**Background**

A supplier of upgrade parts for radio-controlled models needs a nano steering servo for a 1/30 scale rock crawler. Its drivers wedge the front wheels between stones, where standard servos strip their gears. It will sell as a premium part, about 5,000 a year.

**Goals**

- Stall torque of 0.54 N m, and 60° in 0.06 s unloaded, at 8.4 V.
- Travel of 90° each way, with a safe end if the horn is turned by hand.
- Hold a steering load of 1 kg at a 10 mm horn radius.
- No more than 1.5° of free play at the horn.
- Survive a stalled wheel without burning out.

**Constraints**

- Mount: a ledge takes two M1.4 screws, parallel to the output and 7.05 mm beside its axis, one 1.4 mm toward the lead end, the other 8.6 mm the other way. Below the ledge a wall stands 4.6 mm from the axis. Midway between the screws, 4.3 to 8.3 mm below the ledge, its groove takes a key 1.8 mm wide and 1.0 mm high; the groove's mouth is relieved.
- Horn: 28-tooth, 3.9 mm spline with an M1.6 screw. The spline ends 10.0 mm above the ledge, and the hub takes its upper 2.5 mm. Nothing else may stand above 7.5 mm.
- Room from the output axis, lead aside: 5.0 mm toward the lead end, 12.5 mm opposite, 5.0 mm away from the wall. Below the ledge: 16.5 mm.
- Mass: 10 g at most.
- Supply 6.0 to 8.4 V; pulse 500 to 2,500 µs; three-way plug at 2.54 mm pitch, plus in the middle.
- Dust, mud and splashes, but no immersion.
- The maker has turning, milling, grinding and gear-cutting machines, moulding presses, heat treatment, finishing and electronics assembly, with the usual suppliers of castings, sheet parts, small motors and standard hardware.

The designer's answer:

**What the numbers ask**

At a 10 mm horn, 0.54 N m is 54 N on the steering link. The 1 kg load is 9.8 N × 10 mm = 0.10 N m, which must be held for long spells. So stall is a short-time case for strength, and 0.10 N m is the thermal case. Sixty degrees in 0.06 s is 167 rpm at the output.

**Fitting motor and gears into the bay**

1. **The motor stands beside the output.** Lying down, it would need a right-angle mesh with very fine teeth, set axially to hundredths. Standing, every mesh is a spur mesh.

2. **A 6 × 12 mm coreless motor.** It gives 3.2 mN m at 2.5 A and 55,000 rpm unloaded. A 7 mm motor would push the case end to about 12.2 mm from the output axis, nearly all of the 12.5 mm allowed, and add mass. The smaller one suffices if the gears pass enough torque.

3. **Reduction 326:1 in five meshes:** 9:34, 10:51, 13:44, 16:32 and 12:30.
   - Speed: 55,000 / 326 = 169 rpm, or 60° in 0.059 s.
   - Torque: the bridge limits current to 2.3 A, so the motor gives 2.94 mN m. 2.94 mN m × 326 = 0.96 N m before losses. The train must pass 56%, or 89% per mesh.

4. **Gears stacked on shared axes.** The last three meshes in a row would measure 3 × 4.35 mm plus the end wheels' radii, 19.4 mm in a 17.5 mm bay. Instead, the second and fourth gears share a 1.0 mm pin, and the third runs free on the output's spindle. The first stands wheel up on a 0.5 mm pin, so that its mesh shares a level with the third.

**Teeth and bearings that survive a wedged wheel**

5. **Case-hardened 16MnCr5 throughout.** The last mesh carries 0.54 N m / 2.72 mm base radius = 199 N. Over a 3.0 mm face, on flanks of 0.60 and 1.50 mm radius, that is about 2,350 MPa of contact stress. Only hardened steel comes near that, and only briefly. Modules grow from 0.12 to 0.2 toward the output. The last three meshes have 25° flanks, and shifted pinions keep a rim over the bores.

6. **Gears moulded from steel powder.** In each compound gear the pinion stands directly against the wheel, with no run-out for a hob. Bores are reamed and the gears hardened.

7. **A bronze bush in the tower.** Gear and link together put about 200 N on it, nearly twice the static rating of a 4 × 7 × 2 mm ball bearing. On a 4.0 mm bore, 1.2 mm long inside its lead-in, the bush sees 200 / (4.0 × 1.2) = 42 MPa. A second bush carries the 1.74 mm spindle. Its neck also takes the thrust when a horn is pressed on.

8. **A 7075-T6 top case.** At stall the main pin's upper end puts roughly 140 N on a seat 1.0 mm wide with 0.45 mm of bearing length: about 300 MPa. 6061-T6 yields near 275 MPa, so it serves only for the other two case pieces.

**A case split where the work is**

9. **Three milled pieces.** The middle case carries the motor, sensor and gear deck, with all deck seats cut in one set-up. The top case closes the gears and carries the lugs; the cover holds the board. Castings would still need these seats machined, at a volume that hardly repays the tools. All three are black anodised, seats masked.

10. **The motor shows through a window.** Its 6.1 mm bore comes within 0.05 mm of the end face. That skin would not survive milling, so we open it 2.1 mm wide.

11. **Two M1.2 × 15 screws on one diagonal.** The motor sits 1.0 mm toward the lugs, which leaves 1.2 mm of wall beside the screw at its end. The other corner there would break into the bore. Thread engagement is 2.2 mm.

**Knowing the angle, and ending the travel**

12. **A potentiometer on the output spindle.** It reads the output itself, past all gear play. Its rotor grips a flat and floats 0.2 mm each way, so it takes no thrust.

13. **A stop at 100° each way.** The controller ends travel at 90° and the sensor's track at 110°. A 0.8 mm pin in the output gear runs in a groove of the tower between them.

**Current, heat and wires**

14. **The controller protects the motor.** After half a second of stall it folds the current back to 0.45 A until the motor has cooled. Lasting torque is estimated at 0.11 N m. A soft pad leads the bridge's heat to the cover.

15. **Board beside the motor, under the sensor.** Motor and sensor wires have loops, so it lifts out. The flat lead leaves through a silicone grommet in a notch open to the seam. It stays soldered when the cover comes off.

**Bought parts**

Motor, 5 kΩ potentiometer, three hardened dowels, case screws, thermal pad, motor pad, lead and plug.

**Making**

- Cases: milled; pin and bush seats reamed to H7.
- Gears, motor pinion and output shaft: metal injection moulded and case hardened. The shaft is also tapped, ground on its journal and spindle, and nickel plated where it shows.
- Bushes: turned phosphor bronze, sized with a ball after pressing.
- Grommet: moulded silicone.
- Board: FR4, reflowed and coated.

**Assembly**

1. Press the lower bush and main pin into the middle case.
2. Bond the pinion to the motor and the motor into its bore. Press in the short pin until it stands on the motor.
3. Grease and stack the second, first, third and fourth gears.
4. Press the stop pin into the output gear; insert the shaft at neutral.
5. Press the top bush into the top case and lower it on.
6. Push the potentiometer, at mid travel, onto the spindle; bond it.
7. Solder all wires to the free board, varnish the joints, and, with the base up, slide the board under the motor's tags. Fit the grommet.
8. Stick the pads in the cover, close it, drive the screws and fit the plug.
9. Calibrate centre and ends; set the current limit on a torque rig.

For service, the same two screws hold the top case, so it must be held down while the cover is off.

**Check against the brief**

| Target | Verdict |
|---|---|
| 0.54 N m stall | To be tested; needs 56% through the train |
| 0.06 s per 60° | To be tested; 0.059 s calculated, little left for drag and run-up; work out both, and order a faster winding if they need it |
| 90° each way, safe end | Travel met: stop at 100°, track to 110°; safe end not met yet, as the groove can dent |
| 1 kg at 10 mm | To be tested; 0.10 N m against an estimated 0.11; winding heat at 0.45 A to be worked out |
| Free play 1.5° | To be tested; teeth alone give 0.4°, about 1.1° estimated with bearing play; limits of bores and seats still to be added up |
| Survives a stall | To be tested; current folds back; bending of tooth roots and main pin to be calculated |
| Mount and horn | Met: screws 7.05 mm beside the axis, at 1.4 and 8.6 mm; side 4.5 of 4.6 mm; key 1.8 × 1.0 mm, 4.3 to 8.3 mm down; 28-tooth 3.9 mm spline, M1.6, ends 10.0 mm up; tower 7.0 of 7.5 mm above the ledge |
| Room | Met: 4.4 of 5.0 mm at the grommet, 11.2 of 12.5, 4.5 of 5.0 and 14.6 of 16.5 mm |
| Mass 10 g | 7.5 to 9 g estimated; to be weighed |
| Supply, pulse, plug | Plug met: three-way, 2.54 mm, plus in the middle; supply and pulse range to be tested |
| Mud and splashes | To be tested |
| Premium cost | Not costed |

**Open before release**

- Tooth contact at stall is near the steel's static limit, so repeated stalls will pit the teeth. The last mesh needs a wider face, unless the buyer agrees a gear life.
- A horn forced against the stop with 0.54 N m puts 194 N on 0.8 × 0.45 mm, about 540 MPa. That is above the yield of 7075-T6, about 500 MPa, and can dent the groove. A hand or a knocked wheel gets there, so the pin must be thicker or reach deeper.
- There are no gaskets, and the shaft seals only by its greased gap. If mud gets past, seams and shaft need seals.

design.py (build123d, millimetres) builds the pieces and their assembly, and ends with product, the parts list, where each made piece names the folder of its shop programs. Its other words: bodies: what moves as one, the first standing still; joins: how the copies of a body hold; joints: a tree, each at 0 in the pose drawn; stops: copies that meet at the end of a range; couples: gears, screws, belts and cables; cables: drawn only; order: each copy with the way it comes from, and how far; show: about six seconds of the product at work; part_of: the larger machine; yearly: how many are made in a year; spec: the ratings, loads, sizes and flows of such a product; drives: what moves each axis; tools: tool points with their payload; tolerances: datums, sizes and fits that matter, by piece. Part 1 of 2:

FILE: design.py
"""Nano steering servo for a 1/30 scale crawler: milled case, five spur meshes, coreless motor.

The servo's own frame: Z up the output axis from the base, X toward the motor end, Y toward the lugs.
"""
import math
from collections import namedtuple

from build123d import *


# ---- Case, outside
CASE_L, CASE_W, CORNER_R = 15.2, 9.0, 0.6
CABLE_END = -4.0
MOTOR_END = CABLE_END + CASE_L
CASE_MID = CABLE_END + CASE_L / 2
SIDE = CASE_W / 2
LOWER_SEAM, UPPER_SEAM, DECK_TOP = 4.8, 13.8, 18.5
EDGE = 0.15
SEAM_EDGE = 0.06  # the broken edge that marks each seam
TOWER_R, TOWER_TOP, TOWER_ROOT_R = 3.95, 21.6, 0.2
STEP_X, STEP_R, STEP_TOP = 3.35, 2.95, 21.1
LUG_PITCH, LUG_Y, LUG_R, LUG_DEPTH = 10.0, 7.05, 1.5, 3.9
LUG_LEAN, LUG_ROOT_R = 6, 1.05
LUG_HOLE, LUG_CHAMFER = 1.6, 0.2  # clearance for the chassis' M1.4 screws
LUGS = [(CASE_MID + way * LUG_PITCH / 2, LUG_Y) for way in (-1, 1)]
RIB_W, RIB_H, RIB_ROOT_R, RIB_FOOT, RIB_TOP = 1.8, 1.0, 0.75, 6.3, 10.3
WINDOW_W, WINDOW_FOOT, WINDOW_TOP = 2.1, 1.0, 13.2
NOTCH_R, NOTCH_DEPTH = 1.05, 1.0

# ---- Case screws, M1.2 x 0.25
SCREW_D, SCREW_PITCH, SCREW_L = 1.2, 0.25, 15.0
SCREW_HEAD_D, SCREW_HEAD_H = 1.9, 0.6
SCREW_INSET = 1.05
SCREWS = [(CABLE_END + SCREW_INSET, SIDE - SCREW_INSET), (MOTOR_END - SCREW_INSET, SCREW_INSET - SIDE)]
SCREW_CLEAR, SCREW_TAP_DEPTH, SCREW_DRILL_DEPTH = 1.3, 2.8, 3.6
SCREW_CORE = SCREW_D - SCREW_PITCH

# ---- Motor: its can shows in the window
MOTOR_D, MOTOR_L = 6.0, 12.0
MOTOR_AT = (8.1, 1.0)
MOTOR_FACE = WINDOW_TOP
MOTOR_CAP_L, MOTOR_INSIDE_D = 0.6, 5.4  # the brush cap is as wide as the can, and plugs it
MOTOR_BORE = 6.1  # leaves a bond line
MOTOR_NOSE_D, MOTOR_NOSE_L = 2.0, 0.4  # the nose centres the motor in the deck
MOTOR_SHAFT_D, MOTOR_SHAFT_L, MOTOR_FLAT = 0.6, 1.5, 0.2  # the flat, this far from the axis, drives the pinion
MOTOR_TAG_X, MOTOR_TAG_Y, MOTOR_TAG_Z = -3.4, 0.75, 0.15  # tips of the solder tags, from the motor's axis and back
MOTOR_PAD_T = 0.25  # squeezed by a fifth under the brush cap, it shuts the window's foot

# ---- Gear train, 326:1. Shifted pinions keep a rim over the loaded bores, and the tips are long enough to stay in mesh with all play taken up.
TIP_CLEARANCE, ROOT_ROUND, FULL_ROUND = 0.2, 0.3, 0.5  # in modules; the second wheel's wide gaps take the full round
Mesh = namedtuple("Mesh", "module pressure pinion wheel shift pinion_d wheel_d face backlash wheel_round", defaults=[ROOT_ROUND])
MESHES = [
    Mesh(0.12, 20, 9, 34, 0.62, 1.42, 4.2, 0.4, 0.03),  # motor pinion to first gear
    Mesh(0.12, 20, 10, 51, 0.55, 1.54, 6.22, 0.45, 0.025, FULL_ROUND),  # first gear to second
    Mesh(0.15, 25, 13, 44, 0.55, 2.38, 6.91, 0.7, 0.02),  # second gear to third
    Mesh(0.18, 25, 16, 32, 0.4, 3.38, 5.99, 1.3, 0.015),  # third gear to fourth
    Mesh(0.2, 25, 12, 30, 0.5, 2.96, 6.52, 3.0, 0.01),  # fourth gear to output
]
HUB_H, HUB_WALL, WHEEL_GAP = 0.1, 0.35, 0.2
END_PLAY, STACK_PLAY = 0.06, 0.1  # of the first gear, and of each stack of two gears
RUN_PLAY, CLOSE_PLAY, BOND_PLAY = 0.02, 0.01, 0.02  # fast gears, the slow end of the train, bonded seats
MAIN_PIN_REACH, MAIN_PIN_TURN = 4.35, -4  # from the output axis, turned away from the motor
MAIN_PIN_D, MAIN_PIN_L, MAIN_PIN_FOOT = 1.0, 9.0, 11.55
SHORT_PIN_D, SHORT_PIN_L, SHORT_PIN_FOOT = 0.5, 3.0, MOTOR_FACE  # pressed down until it stands on the motor
PIN_GRIP, PIN_END, PIN_HEADROOM = 0.01, 0.05, 0.05  # the pins are tight in the deck and the output gear by this share of their diameter
PIN_FOOT_ROOM = 0.2  # main pin and stop pin are pressed to their height, and this room under them takes up a dowel's length
MAIN_PIN_SLIP, SHORT_PIN_SLIP = 0.02, 0.03  # in the top case
OUTPUT_AT = (0.0, 0.0)
MAIN_PIN_AT = (MAIN_PIN_REACH * math.cos(math.radians(MAIN_PIN_TURN)), MAIN_PIN_REACH * math.sin(math.radians(MAIN_PIN_TURN)))
CENTRES = [mesh.module * (mesh.pinion + mesh.wheel) / 2 for mesh in MESHES[:2]] + [MAIN_PIN_REACH] * 3
# The first gear stands wheel up, so that the first mesh shares its level with the third.
LEVELS = [UPPER_SEAM + sum(mesh.face + WHEEL_GAP for mesh in MESHES[1:k]) for k in range(1, len(MESHES))]
WHEEL_FOOT = [LEVELS[1], *LEVELS]
WHEEL_TOP = [foot + mesh.face for foot, mesh in zip(WHEEL_FOOT, MESHES)]
RATIOS = [mesh.wheel / mesh.pinion for mesh in MESHES]


def meeting_point(a, from_a, b, from_b):
    """The point at these distances from a and b, to the right of the line from a to b."""
    span = math.dist(a, b)
    angle = math.atan2(b[1] - a[1], b[0] - a[0]) - math.acos((from_a**2 + span**2 - from_b**2) / (2 * from_a * span))
    return (a[0] + from_a * math.cos(angle), a[1] + from_a * math.sin(angle))


SHORT_PIN_AT = meeting_point(MAIN_PIN_AT, CENTRES[1], MOTOR_AT, CENTRES[0])
AXES = [MOTOR_AT, SHORT_PIN_AT, MAIN_PIN_AT, OUTPUT_AT, MAIN_PIN_AT, OUTPUT_AT]

# ---- Output shaft and its bearings
SPLINE_D, SPLINE_ROOT_D, SPLINE_TEETH, SPLINE_CHAMFER = 3.9, 3.5, 28, 0.2  # 28T 3.9 mm servo horn spline
SPLINE_LAND = 0.08
SHAFT_TIP = 24.6
HORN_SCREW_D, HORN_SCREW_PITCH, HORN_SCREW_CHAMFER = 1.6, 0.35, 0.1  # M1.6 horn screw
HORN_TAP_DEPTH, HORN_DRILL_DEPTH, HORN_R = 3.2, 4.3, 10.0
# A bronze bush carries the 200 N of a stall, which no ball bearing in this tower would; its greased gap keeps dirt out.
TOP_BUSH_BORE, TOP_BUSH_D, TOP_BUSH_TOP, JOURNAL_D, SHAFT_HOLE = 4.0, 4.6, 21.3, 3.985, 4.05
TOP_BUSH_FOOT = WHEEL_TOP[4] + STACK_PLAY
SPINDLE_BORE, SPINDLE_ROOT_R, SPINDLE_FOOT = 1.75, 0.2, 12.1  # one diameter through third gear and bush
SPINDLE_D = SPINDLE_BORE - CLOSE_PLAY
SPINDLE_TIP, SPINDLE_FLAT = 10.4, 0.4  # the flat, this far from the axis, drives the potentiometer
POT_BORE, POT_GRIP = 1.3, 0.02  # the rotor's D grips the spindle's tip, so the sensor has no lost motion
BUSH_D, BUSH_PRESS, BUSH_FLANGE_D, BUSH_FLANGE_H, BUSH_NECK_D = 2.6, 0.02, 3.2, 0.4, 2.36
BUSH_FOOT, BUSH_RECESS_D = 12.2, 3.4
PILOT_D, PILOT_DEPTH = 2.45, 0.3  # the third gear sits over the bush's neck before the spindle comes
BUSH_TOP = WHEEL_FOOT[2] + PILOT_DEPTH
# A pin in the output gear runs in a groove of the tower, and stops the shaft before the wiper leaves its track.
TRAVEL, STOP_ANGLE = 90, 100  # each way: the controller's and the stop's
STOP_R, STOP_PIN_D, STOP_PIN_L, STOP_PIN_OUT, STOP_BOSS_D = 2.78, 0.8, 3.0, 0.65, 1.4
STOP_GROOVE_W, STOP_GROOVE_TOP = 1.5, 20.65
STOP_SEAT_D, STOP_SEAT_DEPTH = STOP_PIN_D * (1 - PIN_GRIP), STOP_PIN_L - STOP_PIN_OUT + PIN_FOOT_ROOM  # reamed; the pin is pressed in after grinding
STOP_AT, STOP_PIN_FOOT = (-STOP_R, 0.0), WHEEL_TOP[4] + STOP_PIN_OUT - STOP_PIN_L
STOP_SWEEP = STOP_ANGLE - math.degrees((STOP_GROOVE_W - STOP_PIN_D) / 2 / STOP_R)

# ---- Gear room in the top case, and the deck's spigot that fills it from end to end
ROOM_R, ROOM_END_X, ROOM_CEILING, TOWER_CEILING = 3.55, 7.0, 15.1, 20.0
FIRST_POCKET_R, FOURTH_POCKET_R, PINION_POCKET_R = 2.16, 3.08, 1.56
SPIGOT_TOP, SPIGOT_PLAY = 14.3, 0.02
SECOND_POCKET_R, SECOND_GATE_W, FIRST_WELL_R = 3.22, 4.0, 1.1  # room in the spigot for the second wheel and the first pinion
SECOND_FLOOR = WHEEL_FOOT[1] - HUB_H
BUSH_SEAT = SECOND_FLOOR - BUSH_FLANGE_H
# First to fourth gear: foot, top, bore and its lead-in.
GEARS = [
    (UPPER_SEAM, ROOM_CEILING - END_PLAY, SHORT_PIN_D + RUN_PLAY, 0.1),
    (SECOND_FLOOR, WHEEL_FOOT[3], MAIN_PIN_D + RUN_PLAY, 0.15),
    (WHEEL_FOOT[2], WHEEL_FOOT[4], SPINDLE_BORE, SPINDLE_ROOT_R),
    (WHEEL_FOOT[3], WHEEL_TOP[4], MAIN_PIN_D + CLOSE_PLAY, 0.15),
]
FOURTH_CEILING = WHEEL_TOP[3] + WHEEL_GAP + STACK_PLAY
PINION_CEILING = GEARS[3][1] + STACK_PLAY
MOTOR_PINION_FOOT, MOTOR_PINION_TOP = 13.8, 14.95

# ---- Potentiometer, board and lead
POT_L, POT_W, POT_H, POT_R, POT_TOP = 5.6, 4.8, 2.0, 1.8, 12.0
POT_PLAY, POT_FLOAT = 0.15, 0.2  # the body centres on the spindle before its glue sets; the rotor's end float
POT_ROTOR_D, POT_FLOOR, POT_TAG_Y, POT_TAG_PITCH, POT_TAG_L = 2.6, 0.2, -1.8, 1.1, 0.8
BAY_X0, BAY_X1, BAY_SIDE, BAY_FLOOR, BAY_R = -3.5, 4.9, 3.9, 0.5, 0.55  # the board's bay in the cover
BOSS_R, LEDGE_W, GATE_W = 1.05, 0.4, 4.0  # screw boss, the board's ledges, the way to the motor
LIP_W, HOLLOW_R, HOLLOW_CEILING = 0.42, 1.05, 10.8  # the middle case's lip and the hollow inside it
BOARD_FOOT, BOARD_T, BOARD_PLAY = 2.7, 0.8, 0.1
LIP_FOOT = BOARD_FOOT + BOARD_T + BOARD_PLAY
LEAD_D, LEAD_Z, INNER_WIRE_D = 0.8, 1.7, 0.4
GROMMET_WALL, GROMMET_LIP, GROMMET_IN, GROMMET_OUT = 0.4, 0.35, 0.3, 0.4  # round the lead; its lips' reach and thicknesses
GROMMET_SQUEEZE = 0.15  # a sixth of its walls
EXIT_W, EXIT_FOOT = 3 * LEAD_D + 2 * GROMMET_WALL, LEAD_Z - LEAD_D / 2 - GROMMET_WALL  # a notch, open to the seam
LEAD_PADS = [(-0.7, y) for y in (-1.15, 0.0, 1.15)]  # pulse, plus, ground, on the underside
MOTOR_PADS = [(3.7, y) for y in (1.3, 2.6)]  # on the underside
MOTOR_LOOP_X, MOTOR_LOOP_Y, MOTOR_LOOP_R = (1.4, 0.4), 2.0, 1.2  # centres and radius of the motor wires' loops under the board
SLACK_Y = 2.6  # how far the potentiometer's wires loop across the hollow
POT_PADS = [(x, -2.85) for x in (-1.7, -0.7, 0.3)]  # ground, wiper, 3.3 V, on top
BRIDGE_AT, HEAT_PAD_W, HEAT_PAD_T = (2.2, -0.75), 2.4, 1.75  # a soft pad, squeezed by about a fifth, leads the bridge's heat to the cover
PLUG_L, PLUG_W, PLUG_H, PLUG_PITCH = 14.0, 7.9, 2.5, 2.54  # three-way receiver plug
LEAD_IN, THIN_LEAD_IN, PIN_LEAD_IN = 0.2, 0.15, 0.1  # chamfers on spigots and shaft ends, on thin walls, at the pins' seats
DRILL_POINT = 140
SEAT_POSITION, FLOOR_PLACE = 0.02, 0.015  # tolerances of the gears' seats and thrust faces
STOP_SEAT_BAND = [-0.008, 0.007]  # after hardening: the stop pin is tight at both limits
GEAR_BORE_BAND = [0, 0.017]  # after hardening

ON_FOOT = (Align.CENTER, Align.CENTER, Align.MIN)
ON_TOP = (Align.CENTER, Align.CENTER, Align.MAX)
FROM_BELOW = Location((0, 0, 0), (180, 0, 0))


def level(z):
    return Plane.XY.offset(z)


def rim(part, z):
    """The outer edges of the largest flat face at height z."""
    faces = part.faces().filter_by(Plane.XY).filter_by_position(Axis.Z, z - 1e-4, z + 1e-4)
    return faces.sort_by(SortBy.AREA)[-1].outer_wire().edges()


def drilled(d, depth):
    """What a drill takes out of a blind hole, from z = 0 upward."""
    with BuildPart() as hole:
        Cylinder(d / 2, depth, align=ON_FOOT)
        with Locations((0, 0, depth)):
            Cone(d / 2, 0, d / 2 / math.tan(math.radians(DRILL_POINT / 2)), align=ON_FOOT)
    return hole.part


# ---- Outlines


def body_outline():
    with BuildSketch() as outline:
        with Locations((CASE_MID, 0)):
            RectangleRounded(CASE_L, CASE_W, CORNER_R)
    return outline.sketch


def lug_outline():
    """The body with both lugs; each lug's outer root blends straight into the body's corner."""
    lean = math.radians(LUG_LEAN)
    centre, corner = Vector(LUGS[1]), Vector(MOTOR_END - CORNER_R, SIDE - CORNER_R)
    outward, inward = Vector(math.cos(lean), math.sin(lean)), Vector(-math.cos(lean), math.sin(lean))
    across = outward.dot(centre - corner) + LUG_R + LUG_ROOT_R
    along = math.sqrt((CORNER_R + LUG_ROOT_R) ** 2 - across**2)
    outer_root = corner + outward * across + Vector(-math.sin(lean), math.cos(lean)) * along
    blend = corner + (outer_root - corner).normalized() * CORNER_R
    root_y = SIDE + LUG_ROOT_R
    inner_root = Vector(centre.X - (LUG_R + LUG_ROOT_R + (LUG_Y - root_y) * math.sin(lean)) / math.cos(lean), root_y)
    with BuildSketch() as outline:
        with BuildLine():
            Line((CASE_MID, -SIDE), (corner.X, -SIDE))
            RadiusArc((corner.X, -SIDE), (MOTOR_END, -corner.Y), -CORNER_R)
            Line((MOTOR_END, -corner.Y), (MOTOR_END, corner.Y))
            RadiusArc((MOTOR_END, corner.Y), blend, -CORNER_R)
            RadiusArc(blend, outer_root - outward * LUG_ROOT_R, LUG_ROOT_R)
            Line(outer_root - outward * LUG_ROOT_R, centre + outward * LUG_R)
            RadiusArc(centre + outward * LUG_R, centre + inward * LUG_R, -LUG_R)
            Line(centre + inward * LUG_R, inner_root - inward * LUG_ROOT_R)
            RadiusArc(inner_root - inward * LUG_ROOT_R, (inner_root.X, SIDE), LUG_ROOT_R)
            Line((inner_root.X, SIDE), (CASE_MID, SIDE))
            mirror(about=Plane.YZ.offset(CASE_MID))
        make_face()
    return outline.sketch


def step_outline(grow=0.0):
    """The tower's lower step: two rounds and their tangents."""
    lean, tower_r, step_r = math.asin((TOWER_R - STEP_R) / STEP_X), TOWER_R + grow, STEP_R + grow
    wide = Vector(tower_r * math.sin(lean), tower_r * math.cos(lean))
    narrow = Vector(STEP_X + step_r * math.sin(lean), step_r * math.cos(lean))
    with BuildSketch() as outline:
        with BuildLine():
            ThreePointArc(wide, (-tower_r, 0), (wide.X, -wide.Y))
            Line((wide.X, -wide.Y), (narrow.X, -narrow.Y))
            ThreePointArc((narrow.X, -narrow.Y), (STEP_X + step_r, 0), narrow)
            Line(narrow, wide)
        make_face()
    return outline.sketch


def rib_outline():
    with BuildSketch() as outline:
        add(body_outline())
        with Locations((CASE_MID, SIDE)):
            Rectangle(RIB_W, 2 * RIB_H)
        roots = [v for v in outline.vertices() if abs(v.Y - SIDE) < 1e-4 and abs(v.X - CASE_MID) < RIB_W]
        fillet(roots, RIB_ROOT_R)
    return outline.sketch


def room_outline():
    with BuildSketch() as outline:
        with Locations((ROOM_END_X / 2, 0)):
            SlotCenterToCenter(ROOM_END_X, 2 * ROOM_R)
        with Locations(SHORT_PIN_AT):
            Circle(FIRST_POCKET_R)
    return outline.sketch


def spigot_outline():
    with BuildSketch() as outline:
        with Locations((ROOM_END_X / 2, 0)):
            SlotCenterToCenter(ROOM_END_X, 2 * (ROOM_R - SPIGOT_PLAY))
    return outline.sketch


def d_outline(d, flat):
    """A round with a flat toward +X, this far from its centre."""
    with BuildSketch() as outline:
        Circle(d / 2)
        with Locations((flat, 0)):
            Rectangle(d, d, align=(Align.MIN, Align.CENTER), mode=Mode.SUBTRACT)
    return outline.sketch


def bay_outline(inset=0.0, corner=BAY_R, side_inset=0.0):
    """The board's bay, clear of the screw boss; inset, it gives the board, the lip and the hollow."""
    with BuildSketch() as outline:
        with Locations(((BAY_X0 + BAY_X1) / 2, 0)):
            Rectangle(BAY_X1 - BAY_X0 - 2 * inset, 2 * (BAY_SIDE - inset - side_inset))
        with Locations(SCREWS[0]):
            Circle(BOSS_R + inset, mode=Mode.SUBTRACT)
        fillet(outline.vertices(), corner)
    return outline.sketch


def window_outline():
    """The motor's bore, opened through the end wall."""
    with BuildSketch() as outline:
        with Locations(MOTOR_AT):
            Circle(MOTOR_BORE / 2)
            Rectangle(MOTOR_BORE, WINDOW_W, align=(Align.MIN, Align.CENTER))
    return outline.sketch


def involute(angle):
    return math.tan(angle) - angle


def teeth(mesh, count, shift, tip_r, root_r, root_round=ROOT_ROUND):
    """An involute spur gear with round roots and a tooth on +X."""
    pressure, pitch_r = math.radians(mesh.pressure), mesh.module * count / 2
    base_r = pitch_r * math.cos(pressure)
    thickness = mesh.module * (math.pi / 2 + 2 * shift * math.tan(pressure)) - mesh.backlash / 2

    def flank(r, tooth, side):
        half = thickness / (2 * pitch_r) + involute(pressure) - involute(math.acos(min(1, base_r / r)))
        angle = 2 * math.pi * tooth / count + side * half
        return Vector(r * math.cos(angle), r * math.sin(angle))

    start_r = max(base_r, root_r + root_round * mesh.module)
    radii = [start_r + (tip_r - start_r) * share for share in (0, 0.1, 0.3, 0.6, 1)]
    edges = []
    for k in range(count):
        edges.append(Edge.make_spline([flank(r, k, -1) for r in radii]))
        edges.append(Edge.make_line(flank(tip_r, k, -1), flank(tip_r, k, 1)))
        edges.append(Edge.make_spline([flank(r, k, 1) for r in radii[::-1]]))
        edges.append(Edge.make_three_point_arc(flank(start_r, k, 1), flank(root_r, k + 0.5, 0), flank(start_r, k + 1, -1)))
    outline = Face(Wire(edges))
    return outline if outline.normal_at().Z > 0 else -outline


def pinion_teeth(k):
    mesh = MESHES[k]
    return teeth(mesh, mesh.pinion, mesh.shift, mesh.pinion_d / 2, CENTRES[k] - mesh.wheel_d / 2 - TIP_CLEARANCE * mesh.module)


def wheel_teeth(k):
    """The wheel's shift takes up what the pinion's leaves of the centre distance."""
    mesh = MESHES[k]
    pressure, mean_count = math.radians(mesh.pressure), (mesh.pinion + mesh.wheel) / 2
    working = math.acos(mesh.module * mean_count * math.cos(pressure) / CENTRES[k])
    shift = (involute(working) - involute(pressure)) * mean_count / math.tan(pressure) - mesh.shift
    return teeth(mesh, mesh.wheel, shift, mesh.wheel_d / 2, CENTRES[k] - mesh.pinion_d / 2 - TIP_CLEARANCE * mesh.module, mesh.wheel_round)


def spline_outline():
    points = []
    for k in range(SPLINE_TEETH):
        for middle, d in ((k, SPLINE_D), (k + 0.5, SPLINE_ROOT_D)):
            for side in (-1, 1):
                angle = 2 * math.pi * middle / SPLINE_TEETH + side * SPLINE_LAND / d
                points.append((d / 2 * math.cos(angle), d / 2 * math.sin(angle)))
    with BuildSketch() as outline:
        Polygon(*points, align=None)
    return outline.sketch


# ---- Made pieces


def make_top_case():
    with BuildPart() as step:
        with BuildSketch(level(DECK_TOP)):
            add(step_outline(TOWER_ROOT_R + EDGE))
        extrude(amount=-2 * EDGE)
        with BuildSketch(level(DECK_TOP)):
            add(step_outline())
        extrude(amount=STEP_TOP - DECK_TOP)
        fillet(step.faces().filter_by(Plane.XY).sort_by(Axis.Z)[1].inner_wires()[0].edges(), TOWER_ROOT_R)
        chamfer(rim(step, STEP_TOP), EDGE)
        extrude(body_outline(), amount=TOWER_TOP, mode=Mode.INTERSECT)
    with BuildPart() as tower:
        with BuildSketch(level(DECK_TOP - 2 * EDGE)):
            Circle(TOWER_R)
        extrude(amount=TOWER_TOP - DECK_TOP + 2 * EDGE)
        chamfer(rim(tower, TOWER_TOP), EDGE)
    with BuildPart() as case:
        # Deck with its lugs, which end short of the seam
        with BuildSketch(level(DECK_TOP)):
            add(lug_outline())
        extrude(amount=UPPER_SEAM - DECK_TOP)
        chamfer(rim(case, DECK_TOP), EDGE)
        with BuildSketch(level(UPPER_SEAM)):
            with Locations((CASE_MID, SIDE)):
                Rectangle(2 * CASE_L, CASE_W)
            add(body_outline(), mode=Mode.SUBTRACT)
        extrude(amount=DECK_TOP - LUG_DEPTH - UPPER_SEAM, mode=Mode.SUBTRACT)
        chamfer(rim(case, UPPER_SEAM), SEAM_EDGE)
        with Locations(*[(*at, DECK_TOP) for at in LUGS]):
            CounterSinkHole(LUG_HOLE / 2, LUG_HOLE / 2 + LUG_CHAMFER, counter_sink_angle=90)
        # Tower in two steps
        add(step.part)
        add(tower.part)
        # Gear room, with a pocket for each gear that stands higher
        with BuildSketch(level(UPPER_SEAM)):
            add(room_outline())
        extrude(amount=ROOM_CEILING - UPPER_SEAM, mode=Mode.SUBTRACT)
        for at, radius, ceiling in (
            (MAIN_PIN_AT, FOURTH_POCKET_R, FOURTH_CEILING),
            (MAIN_PIN_AT, PINION_POCKET_R, PINION_CEILING),
            (OUTPUT_AT, ROOM_R, TOWER_CEILING),
            (OUTPUT_AT, TOP_BUSH_D / 2, TOP_BUSH_TOP),
            (OUTPUT_AT, SHAFT_HOLE / 2, TOWER_TOP),
        ):
            with Locations((*at, UPPER_SEAM)):
                Cylinder(radius, ceiling - UPPER_SEAM, align=ON_FOOT, mode=Mode.SUBTRACT)
        # Groove of the stop pin
        with BuildSketch(level(TOWER_CEILING)):
            with BuildLine(mode=Mode.PRIVATE) as sweep_line:
                CenterArc(OUTPUT_AT, STOP_R, 180 - STOP_SWEEP, 2 * STOP_SWEEP)
            SlotArc(sweep_line.wire(), STOP_GROOVE_W)
        extrude(amount=STOP_GROOVE_TOP - TOWER_CEILING, mode=Mode.SUBTRACT)
        # Seats of the gear pins
        for at, d, mouth, depth in top_pin_seats():
            with Locations((*at, mouth)):
                add(drilled(d, depth), mode=Mode.SUBTRACT)
                Cone(d / 2 + PIN_LEAD_IN, d / 2, PIN_LEAD_IN, align=ON_FOOT, mode=Mode.SUBTRACT)
        # Tapped holes for the case screws
        with Locations(*[(*at, UPPER_SEAM) for at in SCREWS]):
            add(drilled(SCREW_CORE, SCREW_DRILL_DEPTH), mode=Mode.SUBTRACT)
            Cylinder(SCREW_D / 2, SCREW_TAP_DEPTH, align=ON_FOOT, mode=Mode.SUBTRACT)
    return case.part


def top_pin_seats():
    """Place, diameter, mouth and depth of the two pin seats in the top case."""
    return [
        (MAIN_PIN_AT, MAIN_PIN_D + MAIN_PIN_SLIP, PINION_CEILING, MAIN_PIN_FOOT + MAIN_PIN_L + PIN_HEADROOM - PINION_CEILING),
        (SHORT_PIN_AT, SHORT_PIN_D + SHORT_PIN_SLIP, ROOM_CEILING, SHORT_PIN_FOOT + SHORT_PIN_L + WHEEL_GAP - ROOM_CEILING),
    ]


def make_middle_case():
    with BuildPart() as case:
        with BuildSketch(level(LOWER_SEAM)):
            add(body_outline())
        extrude(amount=UPPER_SEAM - LOWER_SEAM)
        with BuildSketch(level(RIB_FOOT)):
            add(rib_outline())
        extrude(amount=RIB_TOP - RIB_FOOT)
        # Spigot into the top case, lip into the cover
        with BuildSketch(level(UPPER_SEAM)):
            add(spigot_outline())
        extrude(amount=SPIGOT_TOP - UPPER_SEAM)
        chamfer(rim(case, SPIGOT_TOP), LEAD_IN)
        with BuildSketch(level(LIP_FOOT)):
            add(bay_outline(SPIGOT_PLAY))
        extrude(amount=LOWER_SEAM - LIP_FOOT)
        chamfer(rim(case, LIP_FOOT), LEAD_IN)
        # Hollow over the board, and the pocket that keys the potentiometer
        with BuildSketch(level(LIP_FOOT)):
            add(bay_outline(SPIGOT_PLAY + LIP_W, HOLLOW_R))
        extrude(amount=HOLLOW_CEILING - LIP_FOOT, mode=Mode.SUBTRACT)
        with BuildSketch(level(HOLLOW_CEILING)):
            RectangleRounded(POT_L + 2 * POT_PLAY, POT_W + 2 * POT_PLAY, POT_R + POT_PLAY)
        extrude(amount=POT_TOP - HOLLOW_CEILING, mode=Mode.SUBTRACT)
        # Motor bore with its window
        with BuildSketch(level(LOWER_SEAM)):
            add(window_outline())
        extrude(amount=WINDOW_TOP - LOWER_SEAM, mode=Mode.SUBTRACT)
        # Room in the spigot for the second wheel and the first pinion
        with BuildSketch(level(UPPER_SEAM)):
            with Locations(MAIN_PIN_AT):
                Rectangle(SECOND_GATE_W, SIDE, align=(Align.CENTER, Align.MAX))
            with Locations(SHORT_PIN_AT):
                Circle(FIRST_WELL_R)
        extrude(amount=SPIGOT_TOP - UPPER_SEAM, mode=Mode.SUBTRACT)
        with Locations((*MAIN_PIN_AT, SECOND_FLOOR)):
            Cylinder(SECOND_POCKET_R, SPIGOT_TOP - SECOND_FLOOR, align=ON_FOOT, mode=Mode.SUBTRACT)
        # Gear deck: seats of the motor's nose, the bush and the pins
        with Locations((*MOTOR_AT, SPIGOT_TOP)):
            Hole(MOTOR_NOSE_D / 2)
        with Locations((*OUTPUT_AT, SPIGOT_TOP)):
            CounterBoreHole(BUSH_D / 2, BUSH_RECESS_D / 2, SPIGOT_TOP - BUSH_SEAT)
        for at, d, mouth, depth in deck_pin_seats():
            with Locations(Location((*at, mouth), (180, 0, 0))):
                add(drilled(d, depth), mode=Mode.SUBTRACT)
                Cone(d / 2 + PIN_END, d / 2, PIN_END, align=ON_FOOT, mode=Mode.SUBTRACT)
        with Locations(*[(*at, UPPER_SEAM) for at in SCREWS]):
            Hole(SCREW_CLEAR / 2)
    return case.part


def deck_pin_seats():
    """Place, diameter, mouth and depth of the two pressed seats in the deck."""
    return [
        (MAIN_PIN_AT, MAIN_PIN_D * (1 - PIN_GRIP), SECOND_FLOOR, SECOND_FLOOR - MAIN_PIN_FOOT + PIN_FOOT_ROOM),
        (SHORT_PIN_AT, SHORT_PIN_D * (1 - PIN_GRIP), UPPER_SEAM, UPPER_SEAM - SHORT_PIN_FOOT),
    ]


def make_bottom_cover():
    with BuildPart() as cover:
        with BuildSketch():
            add(body_outline())
        extrude(amount=LOWER_SEAM)
        chamfer(rim(cover, 0), EDGE)
        chamfer(rim(cover, LOWER_SEAM), SEAM_EDGE)
        # Corner notches that sink the screw heads
        with BuildSketch():
            for x, y in SCREWS:
                with Locations((x + math.copysign(NOTCH_R, x), y + math.copysign(NOTCH_R, y))):
                    RectangleRounded(4 * NOTCH_R, 4 * NOTCH_R, NOTCH_R)
        extrude(amount=NOTCH_DEPTH, mode=Mode.SUBTRACT)
        with Locations(*[(*at, LOWER_SEAM) for at in SCREWS]):
            Hole(SCREW_CLEAR / 2)
        # The board's bay, with a ledge along each side
        with BuildSketch(level(BOARD_FOOT)):
            add(bay_outline())
        extrude(amount=LOWER_SEAM - BOARD_FOOT, mode=Mode.SUBTRACT)
        with BuildSketch(level(BAY_FLOOR)):
            add(bay_outline(side_inset=LEDGE_W))
        extrude(amount=BOARD_FOOT - BAY_FLOOR, mode=Mode.SUBTRACT)
        # The motor's pocket, open to the window and to the bay
        with BuildSketch(level(WINDOW_FOOT)):
            add(window_outline())
            with Locations(MOTOR_AT):
                Rectangle(MOTOR_BORE, GATE_W, align=(Align.MAX, Align.CENTER))
        extrude(amount=LOWER_SEAM - WINDOW_FOOT, mode=Mode.SUBTRACT)
        with Locations((*MOTOR_AT, LOWER_SEAM)):
            Cone(MOTOR_BORE / 2, MOTOR_BORE / 2 + THIN_LEAD_IN, THIN_LEAD_IN, align=ON_TOP, mode=Mode.SUBTRACT)
        # Notch for the lead, so that the cover comes off with all wires in place
        with Locations((CABLE_END, 0, EXIT_FOOT)):
            Box(BAY_X0 - CABLE_END + BAY_R, EXIT_W, LOWER_SEAM, align=(Align.MIN, Align.CENTER, Align.MIN), mode=Mode.SUBTRACT)
    return cover.part


def make_motor_pinion():
    """Its blind D bore slips over the motor's shaft, stops on its end, and is bonded with retaining compound."""
    with BuildPart() as pinion:
        extrude(pinion_teeth(0), amount=MOTOR_PINION_TOP - MOTOR_PINION_FOOT)
        extrude(d_outline(MOTOR_SHAFT_D + BOND_PLAY, MOTOR_FLAT + BOND_PLAY / 2), amount=MOTOR_FACE + MOTOR_SHAFT_L - MOTOR_PINION_FOOT, mode=Mode.SUBTRACT)
    return pinion.part


def bore_mouth(k):
    """Where a gear's bore has its lead-in: a pin enters from below, the output's spindle from above."""
    foot, top, _, _ = GEARS[k]
    return Location((0, 0, top - foot)) if AXES[k + 1] == OUTPUT_AT else FROM_BELOW


def compound_gear(k, bored=True):
    """The wheel of mesh k and the pinion of the next, in one piece, with a thrust hub where the wheel faces the case."""
    foot, top, bore, lead_in = GEARS[k]
    wheel_foot, wheel_top = WHEEL_FOOT[k] - foot, WHEEL_TOP[k] - foot
    with BuildPart() as gear:
        with BuildSketch(level(wheel_foot)):
            add(wheel_teeth(k))
        extrude(amount=MESHES[k].face)
        pinion_below = WHEEL_FOOT[k + 1] < WHEEL_FOOT[k]
        with BuildSketch(level(0 if pinion_below else wheel_top)):
            add(pinion_teeth(k + 1))
        extrude(amount=wheel_foot if pinion_below else top - WHEEL_TOP[k])
        if wheel_foot:
            with Locations((0, 0, wheel_top if pinion_below else 0)):
                Cylinder(bore / 2 + HUB_WALL, top - WHEEL_TOP[k] if pinion_below else wheel_foot, align=ON_FOOT)
        if AXES[k + 1] == OUTPUT_AT:
            Cylinder(PILOT_D / 2, PILOT_DEPTH, align=ON_FOOT, mode=Mode.SUBTRACT)
            Cone(PILOT_D / 2 + THIN_LEAD_IN, PILOT_D / 2, THIN_LEAD_IN, align=ON_FOOT, mode=Mode.SUBTRACT)
        if bored:
            with Locations(bore_mouth(k)):
                CounterSinkHole(bore / 2, bore / 2 + lead_in, counter_sink_angle=90)
    return gear.part


def make_first_gear():
    return compound_gear(0)


def make_second_gear():
    return compound_gear(1)


def make_third_gear():
    return compound_gear(2)


def make_fourth_gear():
    return compound_gear(3)


def make_output_shaft(stock=0.0, bored=True):
    """Spline, journal, output gear and spindle in one piece; stock is left on the rounds that are ground."""
    with BuildPart() as shaft:
        with BuildSketch(level(TOWER_TOP)):
            add(spline_outline())
        extrude(amount=SHAFT_TIP - TOWER_TOP)
        with BuildSketch(Plane.XZ):
            with Locations((SPLINE_D / 2, SHAFT_TIP)):
                Rectangle(2 * SPLINE_CHAMFER, 2 * SPLINE_CHAMFER, rotation=45)
        revolve(axis=Axis.Z, mode=Mode.SUBTRACT)
        # Plain journal up to the tower's face, and the output gear with the stop pin's boss in its idle side
        with Locations((0, 0, WHEEL_TOP[4])):
            Cylinder(JOURNAL_D / 2 + stock, TOWER_TOP - WHEEL_TOP[4], align=ON_FOOT)
        with BuildSketch(level(WHEEL_FOOT[4])):
            add(wheel_teeth(4))
        extrude(amount=MESHES[4].face)
        with Locations((*STOP_AT, WHEEL_TOP[4])):
            Cylinder(STOP_BOSS_D / 2, MESHES[4].face, align=ON_TOP)
        # A moulded dimple starts the drill, and its rim stays as the lead-in of the stop pin's seat
        with Locations(Location((*STOP_AT, WHEEL_TOP[4]), (180, 0, 0))):
            Cone(STOP_SEAT_D / 2 + PIN_END, 0, STOP_SEAT_D / 2 + PIN_END, align=ON_FOOT, mode=Mode.SUBTRACT)
            if bored:
                add(drilled(STOP_SEAT_D, STOP_SEAT_DEPTH), mode=Mode.SUBTRACT)
        # Spindle, rounded into the gear, and its tip for the potentiometer
        with Locations((0, 0, SPINDLE_FOOT)):
            Cylinder(SPINDLE_D / 2 + stock, WHEEL_FOOT[4] - SPINDLE_FOOT, align=ON_FOOT)
        underside = shaft.faces().filter_by(Plane.XY).filter_by_position(Axis.Z, WHEEL_FOOT[4] - 1e-4, WHEEL_FOOT[4] + 1e-4)[0]
        fillet(underside.inner_wires()[0].edges(), SPINDLE_ROOT_R)
        chamfer(rim(shaft, SPINDLE_FOOT), LEAD_IN)
        with BuildSketch(level(SPINDLE_TIP)):
            add(d_outline(POT_BORE + POT_GRIP + 2 * stock, SPINDLE_FLAT))
        extrude(amount=SPINDLE_FOOT - SPINDLE_TIP)
        chamfer(rim(shaft, SPINDLE_TIP), LEAD_IN)
        if bored:
            with Locations(Location((0, 0, SHAFT_TIP), (180, 0, 0))):
                add(drilled(HORN_SCREW_D - HORN_SCREW_PITCH, HORN_DRILL_DEPTH), mode=Mode.SUBTRACT)
                Cylinder(HORN_SCREW_D / 2, HORN_TAP_DEPTH, align=ON_FOOT, mode=Mode.SUBTRACT)
                Cone(HORN_SCREW_D / 2 + HORN_SCREW_CHAMFER, HORN_SCREW_D / 2, HORN_SCREW_CHAMFER, align=ON_FOOT, mode=Mode.SUBTRACT)
    return shaft.part


def make_top_bush():
    """Carries the journal, and stops under the tower's lip; z = 0 on its thrust face. Both bushes are sized with a ball after pressing."""
    with BuildPart() as bush:
        Cylinder((TOP_BUSH_D + BUSH_PRESS) / 2, TOP_BUSH_TOP - TOP_BUSH_FOOT, align=ON_FOOT)
        chamfer(rim(bush, TOP_BUSH_TOP - TOP_BUSH_FOOT), THIN_LEAD_IN)
        with Locations(FROM_BELOW):
            CounterSinkHole(TOP_BUSH_BORE / 2, TOP_BUSH_BORE / 2 + THIN_LEAD_IN, counter_sink_angle=90)
    return bush.part


def make_bush():
    """Carries the spindle; its neck pilots the third gear and takes the thrust of the horn. z = 0 under the flange."""
    with BuildPart() as bush:
        Cylinder((BUSH_D + BUSH_PRESS) / 2, BUSH_SEAT - BUSH_FOOT, align=ON_TOP)
        chamfer(rim(bush, BUSH_FOOT - BUSH_SEAT), LEAD_IN)
        Cylinder(BUSH_FLANGE_D / 2, BUSH_FLANGE_H, align=ON_FOOT)
        Cylinder(BUSH_NECK_D / 2, BUSH_TOP - BUSH_SEAT, align=ON_FOOT)
        with Locations((0, 0, BUSH_TOP - BUSH_SEAT)):
            Hole(SPINDLE_BORE / 2)
    return bush.part


def make_grommet():
    """Grips the flat lead and fills the cover's notch, with a lip on each side of the wall.

    z = 0 on the wall's inside, and Y runs up from the lead; the inner lip ends under the board.
    """
    wall, foot, top = BAY_X0 - CABLE_END, EXIT_FOOT - LEAD_Z, LOWER_SEAM - LEAD_Z
    with BuildPart() as grommet:
        with BuildSketch():
            with Locations((0, (foot + top) / 2)):
                Rectangle(EXIT_W + GROMMET_SQUEEZE, top - foot + GROMMET_SQUEEZE)
        extrude(amount=wall)
        for face, thickness, lip_top in ((0, -GROMMET_IN, BOARD_FOOT - BOARD_PLAY - LEAD_Z), (wall, GROMMET_OUT, top + GROMMET_LIP)):
            with BuildSketch(level(face)):
                with Locations((0, foot - GROMMET_LIP)):
                    RectangleRounded(EXIT_W + 2 * GROMMET_LIP, lip_top - foot + GROMMET_LIP, GROMMET_LIP, align=(Align.CENTER, Align.MIN))
            extrude(amount=thickness)
        with BuildSketch():
            SlotOverall(3 * LEAD_D, LEAD_D)
        extrude(amount=EXIT_W, both=True, mode=Mode.SUBTRACT)
    return grommet.part


def make_control_board():
    with BuildPart() as board:
        extrude(bay_outline(BOARD_PLAY), amount=BOARD_T, dir=(0, 0, 1))
    return board.part


# ---- Bought pieces


def make_motor():
    """Can and magnet; z = 0 on the front face."""
    end_wall, magnet_d, magnet_l = 0.5, 4.0, 8.0
    can_l = MOTOR_L - MOTOR_CAP_L
    with BuildPart() as motor:
        Cylinder(MOTOR_D / 2, can_l, align=ON_TOP)
        chamfer(rim(motor, 0), THIN_LEAD_IN)
        Cylinder((MOTOR_NOSE_D - BOND_PLAY) / 2, MOTOR_NOSE_L, align=ON_FOOT)
        chamfer(rim(motor, MOTOR_NOSE_L), PIN_LEAD_IN)
        with Locations((0, 0, -end_wall)):
            Cylinder(MOTOR_INSIDE_D / 2, can_l, align=ON_TOP, mode=Mode.SUBTRACT)
            Cylinder(magnet_d / 2, magnet_l, align=ON_TOP)
        with Locations((0, 0, MOTOR_NOSE_L)):
            Cylinder((MOTOR_SHAFT_D + RUN_PLAY) / 2, can_l, align=ON_TOP, mode=Mode.SUBTRACT)
    return motor.part


def make_motor_brush_cap():
    """Closes the can, and carries the brushes and two solder tags; z = 0 on the motor's back."""
    height, floor, wall, tag = 1.6, 0.8, 0.6, (0.9, 0.5, 0.1)
    with BuildPart() as cap:
        Cylinder(MOTOR_D / 2, MOTOR_CAP_L, align=ON_FOOT)
        Cylinder(MOTOR_INSIDE_D / 2, height, align=ON_FOOT)
        with Locations((0, 0, floor)):
            Cylinder(MOTOR_INSIDE_D / 2 - wall, height, align=ON_FOOT, mode=Mode.SUBTRACT)
        with Locations(*[(MOTOR_TAG_X, way * MOTOR_TAG_Y, MOTOR_TAG_Z) for way in (-1, 1)]):
            Box(*tag, align=(Align.MIN, Align.CENTER, Align.CENTER))
    return cap.part


def make_motor_rotor():
    """Shaft, cup winding and commutator; z = 0 on the motor's front face."""
    cup_d, cup_wall, cup_top, cup_l, web, commutator_d, shaft_end = 5.1, 0.4, -0.8, 8.6, 0.6, 1.5, -10.7
    with BuildPart() as rotor:
        with Locations((0, 0, cup_top)):
            Cylinder(cup_d / 2, cup_l, align=ON_TOP)
            Cylinder(cup_d / 2 - cup_wall, cup_l - web, align=ON_TOP, mode=Mode.SUBTRACT)
        with Locations((0, 0, shaft_end)):
            Cylinder(commutator_d / 2, cup_top - cup_l - shaft_end, align=ON_FOOT)
            Cylinder(MOTOR_SHAFT_D / 2, MOTOR_NOSE_L + HUB_H - shaft_end, align=ON_FOOT)
        extrude(d_outline(MOTOR_SHAFT_D, MOTOR_FLAT), amount=MOTOR_SHAFT_L)
        chamfer(rim(rotor, MOTOR_SHAFT_L), PIN_END)
    return rotor.part


def make_potentiometer():
    """z = 0 on the face that seats under the deck."""
    with BuildPart() as pot:
        with BuildSketch():
            RectangleRounded(POT_L, POT_W, POT_R)
        extrude(amount=-POT_H)
        chamfer(rim(pot, 0), LEAD_IN)
        Cylinder(POT_ROTOR_D / 2 + RUN_PLAY, POT_H - POT_FLOOR, align=ON_TOP, mode=Mode.SUBTRACT)
        with Locations(*[(k * POT_TAG_PITCH, POT_TAG_Y, -POT_H) for k in (-1, 0, 1)]):
            Box(0.6, 0.2, POT_TAG_L, align=ON_TOP)
    return pot.part


def make_potentiometer_rotor():
    with BuildPart() as rotor:
        with BuildSketch(level(-POT_FLOAT)):
            Circle(POT_ROTOR_D / 2)
            add(d_outline(POT_BORE, SPINDLE_FLAT), mode=Mode.SUBTRACT)
        extrude(amount=2 * POT_FLOAT + POT_FLOOR - POT_H)
        chamfer(rotor.faces().sort_by(Axis.Z)[-1].inner_wires()[0].edges(), THIN_LEAD_IN)
    return rotor.part


def gear_pin(d, length):
    with BuildPart() as pin:
        Cylinder(d / 2, length, align=ON_FOOT)
        chamfer(pin.edges().filter_by(GeomType.CIRCLE), PIN_END)
    return pin.part


def make_main_pin():
    return gear_pin(MAIN_PIN_D, MAIN_PIN_L)


def make_short_pin():
    return gear_pin(SHORT_PIN_D, SHORT_PIN_L)


def make_stop_pin():
    return gear_pin(STOP_PIN_D, STOP_PIN_L)


def make_thermal_pad():
    with BuildPart() as pad:
        Box(HEAT_PAD_W, HEAT_PAD_W, HEAT_PAD_T, align=ON_FOOT)
    return pad.part


def make_motor_pad():
    with BuildPart() as pad:
        Cylinder(MOTOR_D / 2, MOTOR_PAD_T, align=ON_FOOT)
    return pad.part


def make_case_screw():
    with BuildPart() as screw:
        Cylinder(SCREW_HEAD_D / 2, SCREW_HEAD_H, align=ON_FOOT)
        fillet(rim(screw, SCREW_HEAD_H), SCREW_HEAD_H / 3)
        Cylinder(SCREW_D / 2, SCREW_L, align=ON_TOP)
        chamfer(rim(screw, -SCREW_L), SCREW_PITCH / 2)
        with BuildSketch(level(SCREW_HEAD_H)):
            Rectangle(SCREW_D, SCREW_D / 4)
            Rectangle(SCREW_D / 4, SCREW_D)
        extrude(amount=-SCREW_HEAD_H * 2 / 3, mode=Mode.SUBTRACT)
    return screw.part


def make_plug():
    """The wires enter at x = 0; two bevels key it in the receiver."""
    with BuildPart() as plug:
        Box(PLUG_L, PLUG_W, PLUG_H, align=(Align.MIN, Align.CENTER, Align.MIN))
        chamfer(plug.edges().filter_by(Axis.X).group_by(Axis.Z)[0], 0.6)
        for x, size, depth in ((0, 1.7, 2.0), (PLUG_L, 0.9, -6.0)):
            with BuildSketch(Plane.YZ.offset(x)):
                with Locations(*[(k * PLUG_PITCH, PLUG_H / 2) for k in (-1, 0, 1)]):
                    Rectangle(size, size)
            extrude(amount=depth, mode=Mode.SUBTRACT)
        with Locations(*[(PLUG_L * 0.6, k * PLUG_PITCH, PLUG_H) for k in (-1, 0, 1)]):
            Box(3.5, 1.5, 0.3, align=ON_TOP, mode=Mode.SUBTRACT)
    return plug.part



SERVO = Location(Plane(origin=(DECK_TOP, MOTOR_END, SIDE), x_dir=(0, -1, 0), z_dir=(-1, 0, 0)))
UP, DOWN, INWARD, OUTWARD, LUGWARD, AWAY = [-1, 0, 0], [1, 0, 0], [0, -1, 0], [0, 1, 0], [0, 0, 1], [0, 0, -1]
PLUG_X, PLUG_Y = 21.5, 19.2
PLUG = Location((PLUG_X, PLUG_Y, 0), (0, 0, 180))


def seat(at, z, turn=0.0):
    return SERVO * Location((*at, z), (0, 0, turn))


def spot(at, z):
    return list(seat(at, z).position)


def gear_turns():
    """The angle of each gear, from the motor to the output, at which its teeth lie in the next one's gaps."""
    turns = [0.0]
    for k in reversed(range(len(MESHES))):
        (x0, y0), (x1, y1) = AXES[k + 1], AXES[k]
        toward = math.degrees(math.atan2(y1 - y0, x1 - x0))
        turns.insert(0, (toward + 180 + 180 / MESHES[k].pinion - (turns[0] - toward) * RATIOS[k]) % 360)
    return turns


TURNS = gear_turns()

def lead_wire(k):
    """One wire of the flat lead: from its pad through the grommet, and in a loop to the plug. Its length is"""
    pad, across, exit_x = LEAD_PADS[k + 1], k * LEAD_D, DECK_TOP - LEAD_Z
    loop_x, loop_y, socket_y = PLUG_X + 3.2, PLUG_Y + 7 - across, PLUG_Y + k * PLUG_PITCH
    radius = max(3 * LEAD_D + 0.1, (loop_y - socket_y) / 2)
    return [
        ["case", spot(pad, BOARD_FOOT - LEAD_D / 2), [0.3, 1, 0]],
        ["case", spot((BAY_X0 + GROMMET_IN, across), LEAD_Z), OUTWARD],
        ["case", spot((CABLE_END - GROMMET_OUT, across), LEAD_Z), OUTWARD],
        ["case", [exit_x + 2.5 + 1.3 * across, PLUG_Y + PLUG_W / 2 - 0.6, PLUG_H + LEAD_D / 2 + 0.15], [0.8, 1, -0.4]],
        ["case", [loop_x, loop_y, LEAD_D / 2], [1, 0, -0.1]],
        ["case", [loop_x + radius, loop_y - radius, LEAD_D / 2], INWARD],
        ["case", [loop_x, loop_y - 2 * radius, LEAD_D], UP],
        ["case", [PLUG_X, socket_y, PLUG_H / 2], UP],
        ["case", [PLUG_X - 1.5, socket_y, PLUG_H / 2], UP],
    ]


def motor_wire(k):
    """With a loop under the board, out along the floor and back above the other wire, so that the board lifts out."""
    side, x = 2 * k - 1, MOTOR_LOOP_X[k]
    tag, pad = (MOTOR_AT[0] + MOTOR_TAG_X, MOTOR_AT[1] + side * MOTOR_TAG_Y), MOTOR_PADS[1 - k]
    low, high = BAY_FLOOR + 0.6 * INNER_WIRE_D, BAY_FLOOR + 2 * INNER_WIRE_D
    return [
        ["case", spot(tag, MOTOR_FACE - MOTOR_L + MOTOR_TAG_Z), [0.3, 1, 0.7]],
        ["case", spot((x + MOTOR_LOOP_R, MOTOR_LOOP_Y + side * MOTOR_LOOP_R), low), OUTWARD],
        ["case", spot((x, MOTOR_LOOP_Y + side * MOTOR_LOOP_R), low), OUTWARD],
        ["case", spot((x - MOTOR_LOOP_R, MOTOR_LOOP_Y), (low + high) / 2), [-0.2, 0, -side]],
        ["case", spot((x, MOTOR_LOOP_Y - side * MOTOR_LOOP_R), high), INWARD],
        ["case", spot(pad, BOARD_FOOT - INNER_WIRE_D / 2), [-0.6, -1, 0.3 * side]],
    ]


def pot_wire(k):
    """With a loop in the hollow, so that the board is soldered, and lifts out, clear of the case."""
    tag, pad = ((k - 1) * POT_TAG_PITCH, POT_TAG_Y), POT_PADS[k]
    top, foot, x = POT_TOP - POT_H - POT_TAG_L, BOARD_FOOT + BOARD_T, (tag[0] + pad[0]) / 2
    radius = (top - foot) / 4
    return [
        ["case", spot(tag, top), DOWN],
        ["case", spot((tag[0], tag[1] + radius), top - radius), LUGWARD],
        ["case", spot((x, SLACK_Y - radius), top - radius), LUGWARD],
        ["case", spot((x, SLACK_Y), foot + 2 * radius), DOWN],
        ["case", spot((x, SLACK_Y - radius), foot + radius), AWAY],
        ["case", spot((pad[0], pad[1] + radius), foot + radius), AWAY],
        ["case", spot(pad, foot), DOWN],
    ]


if __name__ == "__main__":
    screw = make_case_screw()
    assembly = Compound(children=[
        SERVO * make_middle_case(),  # Middle case-1
        SERVO * make_top_case(),  # Top case-1
        SERVO * make_bottom_cover(),  # Bottom cover-1
        SERVO * make_output_shaft(),  # Output shaft-1
        seat(STOP_AT, STOP_PIN_FOOT) * make_stop_pin(),  # Stop pin-1
        seat(OUTPUT_AT, TOP_BUSH_FOOT) * make_top_bush(),  # Top bush-1
        seat(OUTPUT_AT, BUSH_SEAT) * make_bush(),  # Bush-1
        seat(MAIN_PIN_AT, MAIN_PIN_FOOT) * make_main_pin(),  # Main pin-1
        seat(SHORT_PIN_AT, SHORT_PIN_FOOT) * make_short_pin(),  # Short pin-1
        seat(MOTOR_AT, MOTOR_FACE) * make_motor(),  # Motor-1
        seat(MOTOR_AT, MOTOR_FACE, TURNS[0]) * make_motor_rotor(),  # Motor rotor-1
        seat(MOTOR_AT, MOTOR_FACE - MOTOR_L) * make_motor_brush_cap(),  # Motor brush cap-1
        seat(AXES[0], MOTOR_PINION_FOOT, TURNS[0]) * make_motor_pinion(),  # Motor pinion-1
        seat(AXES[1], GEARS[0][0], TURNS[1]) * make_first_gear(),  # First gear-1
        seat(AXES[2], GEARS[1][0], TURNS[2]) * make_second_gear(),  # Second gear-1
        seat(AXES[3], GEARS[2][0], TURNS[3]) * make_third_gear(),  # Third gear-1
        seat(AXES[4], GEARS[3][0], TURNS[4]) * make_fourth_gear(),  # Fourth gear-1
        seat(OUTPUT_AT, POT_TOP) * make_potentiometer(),  # Potentiometer-1
        seat(OUTPUT_AT, POT_TOP) * make_potentiometer_rotor(),  # Potentiometer rotor-1
        seat(OUTPUT_AT, BOARD_FOOT) * make_control_board(),  # Control board-1
        SERVO * Location(Plane(origin=(BAY_X0, 0, LEAD_Z), x_dir=(0, -1, 0), z_dir=(-1, 0, 0))) * make_grommet(),  # Grommet-1
        seat(BRIDGE_AT, BAY_FLOOR) * make_thermal_pad(),  # Thermal pad-1
        seat(MOTOR_AT, WINDOW_FOOT) * make_motor_pad(),  # Motor pad-1
        *[seat(at, NOTCH_DEPTH) * FROM_BELOW * screw for at in SCREWS],  # Case screw
        PLUG * make_plug(),  # Plug-1
    ])

MOTOR = "brushed coreless DC motor 6 x 12 mm, 8.4 V, 2.5 A and 3.2 mN m at stall, 55000 rpm, flatted shaft, suppressed by a built-in capacitor"
POTENTIOMETER = "miniature servo potentiometer 5 kOhm, 220 degrees of track, no stops, hollow D rotor"
CASE = {"material": "aluminium 6061-T6", "finish": "black anodised"}
GEAR = {"material": "case-hardening steel 16MnCr5", "finish": "steel"}
BRONZE = {"material": "phosphor bronze", "finish": "bronze"}
DOWEL = {"material": "bearing steel 100Cr6", "finish": "steel"}
TRAIN = [("rotor", "Motor pinion-1"), ("first gear", "First gear-1"), ("second gear", "Second gear-1"),
         ("third gear", "Third gear-1"), ("fourth gear", "Fourth gear-1"), ("output", "Output shaft-1")]

product = {
    "name": "Nano RC steering servo",
    "yearly": 5000,
    "part_of": "1/30 scale RC crawler",
    "pieces": {
        # The top case bears the main pin and the stop pin on short faces, so it takes the harder alloy.
        "Top case": {"folder": "top_case", **CASE, "material": "aluminium 7075-T6"},
        "Middle case": {"folder": "middle_case", **CASE},
        "Bottom cover": {"folder": "bottom_cover", **CASE},
        "Output shaft": {"folder": "output_shaft", "material": GEAR["material"], "finish": "nickel"},
        "Motor pinion": {"folder": "motor_pinion", **GEAR},
        "First gear": {"folder": "first_gear", **GEAR},
        "Second gear": {"folder": "second_gear", **GEAR},
        "Third gear": {"folder": "third_gear", **GEAR},
        "Fourth gear": {"folder": "fourth_gear", **GEAR},
        "Top bush": {"folder": "top_bush", **BRONZE},
        "Bush": {"folder": "bush", **BRONZE},
        "Grommet": {"folder": "grommet", "material": "silicone", "finish": "black rubber"},
        "Control board": {"folder": "control_board", "material": "FR4", "finish": "green plastic"},
        "Motor": {"bought": MOTOR, "material": "steel", "finish": "#efecdf paint", "grams": 1.2},
        "Motor brush cap": {"bought": MOTOR, "material": "PBT-GF30", "finish": "black plastic", "grams": 0.05},
        "Motor rotor": {"bought": MOTOR, "material": "copper", "finish": "copper", "grams": 0.4},
        "Potentiometer": {"bought": POTENTIOMETER, "material": "PBT-GF30", "finish": "#2f6b4a plastic", "grams": 0.1},
        "Potentiometer rotor": {"bought": POTENTIOMETER, "material": "acetal (POM)", "finish": "white plastic", "grams": 0.02},
        "Main pin": {"bought": "hardened and ground dowel pin 1 x 9", **DOWEL, "grams": 0.055},
        "Short pin": {"bought": "hardened and ground dowel pin 0.5 x 3", **DOWEL, "grams": 0.005},
        "Stop pin": {"bought": "hardened and ground dowel pin 0.8 x 3", **DOWEL, "grams": 0.012},
        "Thermal pad": {"bought": "thermal pad, soft silicone 1.75 mm, 3 W/m K, self-adhesive", "material": "silicone", "finish": "#8fb4d0 rubber"},
        "Motor pad": {"bought": "silicone rubber dot 6 x 0.25 mm, self-adhesive", "material": "silicone", "finish": "black rubber"},
        "Case screw": {"bought": "cross recess pan head screw M1.2 x 15, A2, with thread lock", "material": "stainless steel 304", "finish": "stainless steel", "grams": 0.13,
                       "threads": [{"male": True, "d": SCREW_D, "pitch": SCREW_PITCH, "from": [0, 0, 0], "to": [0, 0, -SCREW_L]}]},
        "Plug": {"bought": "three-way servo plug, 2.54 mm pitch, 3 A, keyed", "material": "PA6", "finish": "black plastic", "grams": 0.45},
    },
    "bodies": {
        "case": ["Middle case-1"],
        "output": ["Output shaft-1", "Stop pin-1", "Potentiometer rotor-1"],
        "rotor": ["Motor rotor-1", "Motor pinion-1"],
        **{body: [copy] for body, copy in TRAIN[1:-1]},
    },
    "joins": [
        ["Bush-1", "Middle case-1", "press"],
        ["Main pin-1", "Middle case-1", "press"],
        ["Short pin-1", "Middle case-1", "press"],
        ["Motor pinion-1", "Motor rotor-1", "glue"],
        ["Stop pin-1", "Output shaft-1", "press"],
        ["Potentiometer rotor-1", "Output shaft-1", "press"],
        ["Top bush-1", "Top case-1", "press"],
        ["Motor-1", "Middle case-1", "glue"],
        ["Potentiometer-1", "Middle case-1", "glue"],
        ["Thermal pad-1", "Bottom cover-1", "glue"],
        ["Motor pad-1", "Bottom cover-1", "glue"],
    ],
    "joints": [
        {"name": "output", "type": "hinge", "on": "case", "moves": "output", "at": spot(OUTPUT_AT, TOP_BUSH_FOOT), "axis": UP, "range": [-STOP_ANGLE, STOP_ANGLE]},
        *[{"name": body, "type": "hinge", "on": "case", "moves": body, "at": spot(at, z), "axis": UP}
          for (body, _), at, z in zip(TRAIN, AXES, [MOTOR_FACE, *WHEEL_TOP[:4]])],
    ],
    "stops": [{"joint": "output", "at": way * STOP_ANGLE, "between": ["Stop pin-1", "Top case-1"]} for way in (-1, 1)],
    # Teeth, pins and bushes take a synthetic lithium grease with MoS2, NLGI 1 (friction 0.08 to 0.12), and the gap round the motor
    # in the cover takes silicone grease; neither is a piece here
    "couples": [{"follows": TRAIN[k][0], "drive": TRAIN[k + 1][0], "ratio": -RATIOS[k], "between": [TRAIN[k][1], TRAIN[k + 1][1]]} for k in reversed(range(len(MESHES)))],
    "drives": [{"joint": "output", "by": ["Motor-1", "Motor rotor-1"], "rated": 0.11, "peak": 0.54, "speed": 1000, "brake": False}],
    # The steering link pulls at the horn's radius. The horn comes loose in the pack and is not drawn
    "tools": [{"on": "Output shaft-1", "at": spot((HORN_R, 0), SHAFT_TIP), "payload_kg": 1.0}],
    # VBAT: 6.0 to 8.4 V from the receiver through plug and lead (28 AWG), 0.13 A unloaded, 2.3 A at most.
    # +3V3: from the board's regulator U2, 5 mA, for the controller U3 and the potentiometer.
    # Motor: H-bridge U1 (4 A peak) by two wires. Potentiometer: U3's ADC by three wires. Pulse: U3's capture input through R1.
    # Motor current: U1 mirrors it into R3 for U3's ADC, and chops it at 2.3 A. U3 holds it to what gives 0.54 N m, as set on the
    # test rig, and sums its square: after 0.5 s of stall (55 K in the winding) it folds back to 0.45 A until the motor has cooled.
    # There is no brake, fan, fuse or stop button: taking VBAT away stops the drive, and U1 shuts off on a short or when too hot.
    # The lead's three wires are one flat ribbon, bonded in the grommet with silicone to take a pull
    "cables": [
        *[{"d": LEAD_D, "finish": "black rubber", "through": lead_wire(k)} for k in (-1, 0, 1)],
        *[{"d": INNER_WIRE_D, "finish": finish, "through": motor_wire(k)} for k, finish in enumerate(("red plastic", "blue plastic"))],
        *[{"d": INNER_WIRE_D, "finish": finish, "through": pot_wire(k)} for k, finish in enumerate(("black plastic", "yellow plastic", "red plastic"))],
    ],
    "order": [
        {"put": ["Middle case-1"]},
        {"put": ["Bush-1", "Main pin-1"], "from": UP, "travel": 11},
        {"group": "motor", "steps": [{"put": ["Motor-1", "Motor rotor-1", "Motor brush cap-1"]}, {"put": ["Motor pinion-1"], "from": UP, "travel": 4}]},
        {"put": ["@motor"], "from": DOWN, "travel": 16},
        *[{"put": [copy], "from": UP, "travel": 10} for copy in ("Short pin-1", "Second gear-1", "First gear-1", "Third gear-1", "Fourth gear-1")],
        {"group": "shaft", "steps": [{"put": ["Output shaft-1"]}, {"put": ["Stop pin-1"], "from": UP, "travel": 6}]},
        {"put": ["@shaft"], "from": UP, "travel": 14},
        {"group": "top", "steps": [{"put": ["Top case-1"]}, {"put": ["Top bush-1"], "from": DOWN, "travel": 10}]},
        {"put": ["@top"], "from": UP, "travel": 14},
        # The potentiometer comes at mid travel, and is pushed on the flat, in plain view, with the shaft at neutral.
        {"put": ["Potentiometer-1", "Potentiometer rotor-1"], "from": DOWN, "travel": 14},
        # All wires are soldered to the free board, and the joints varnished. With the base up, the board goes in beside the motor's tags
        # and slides under them onto the lip; the cover comes last, over board and grommet.
        {"put": ["Control board-1"], "path": [[0, 0.5, 0], [8, 0, 0]]},
        {"put": ["Grommet-1"], "from": OUTWARD, "travel": 6},
        {"group": "cover", "steps": [{"put": ["Bottom cover-1"]}, {"put": ["Thermal pad-1", "Motor pad-1"], "from": UP, "travel": 6}]},
        {"put": ["@cover"], "from": DOWN, "travel": 8},
        {"put": ["Case screw-1", "Case screw-2"], "from": DOWN, "travel": 18},
        {"put": ["Plug-1"], "from": [0, 1, 0], "travel": 12},
    ],
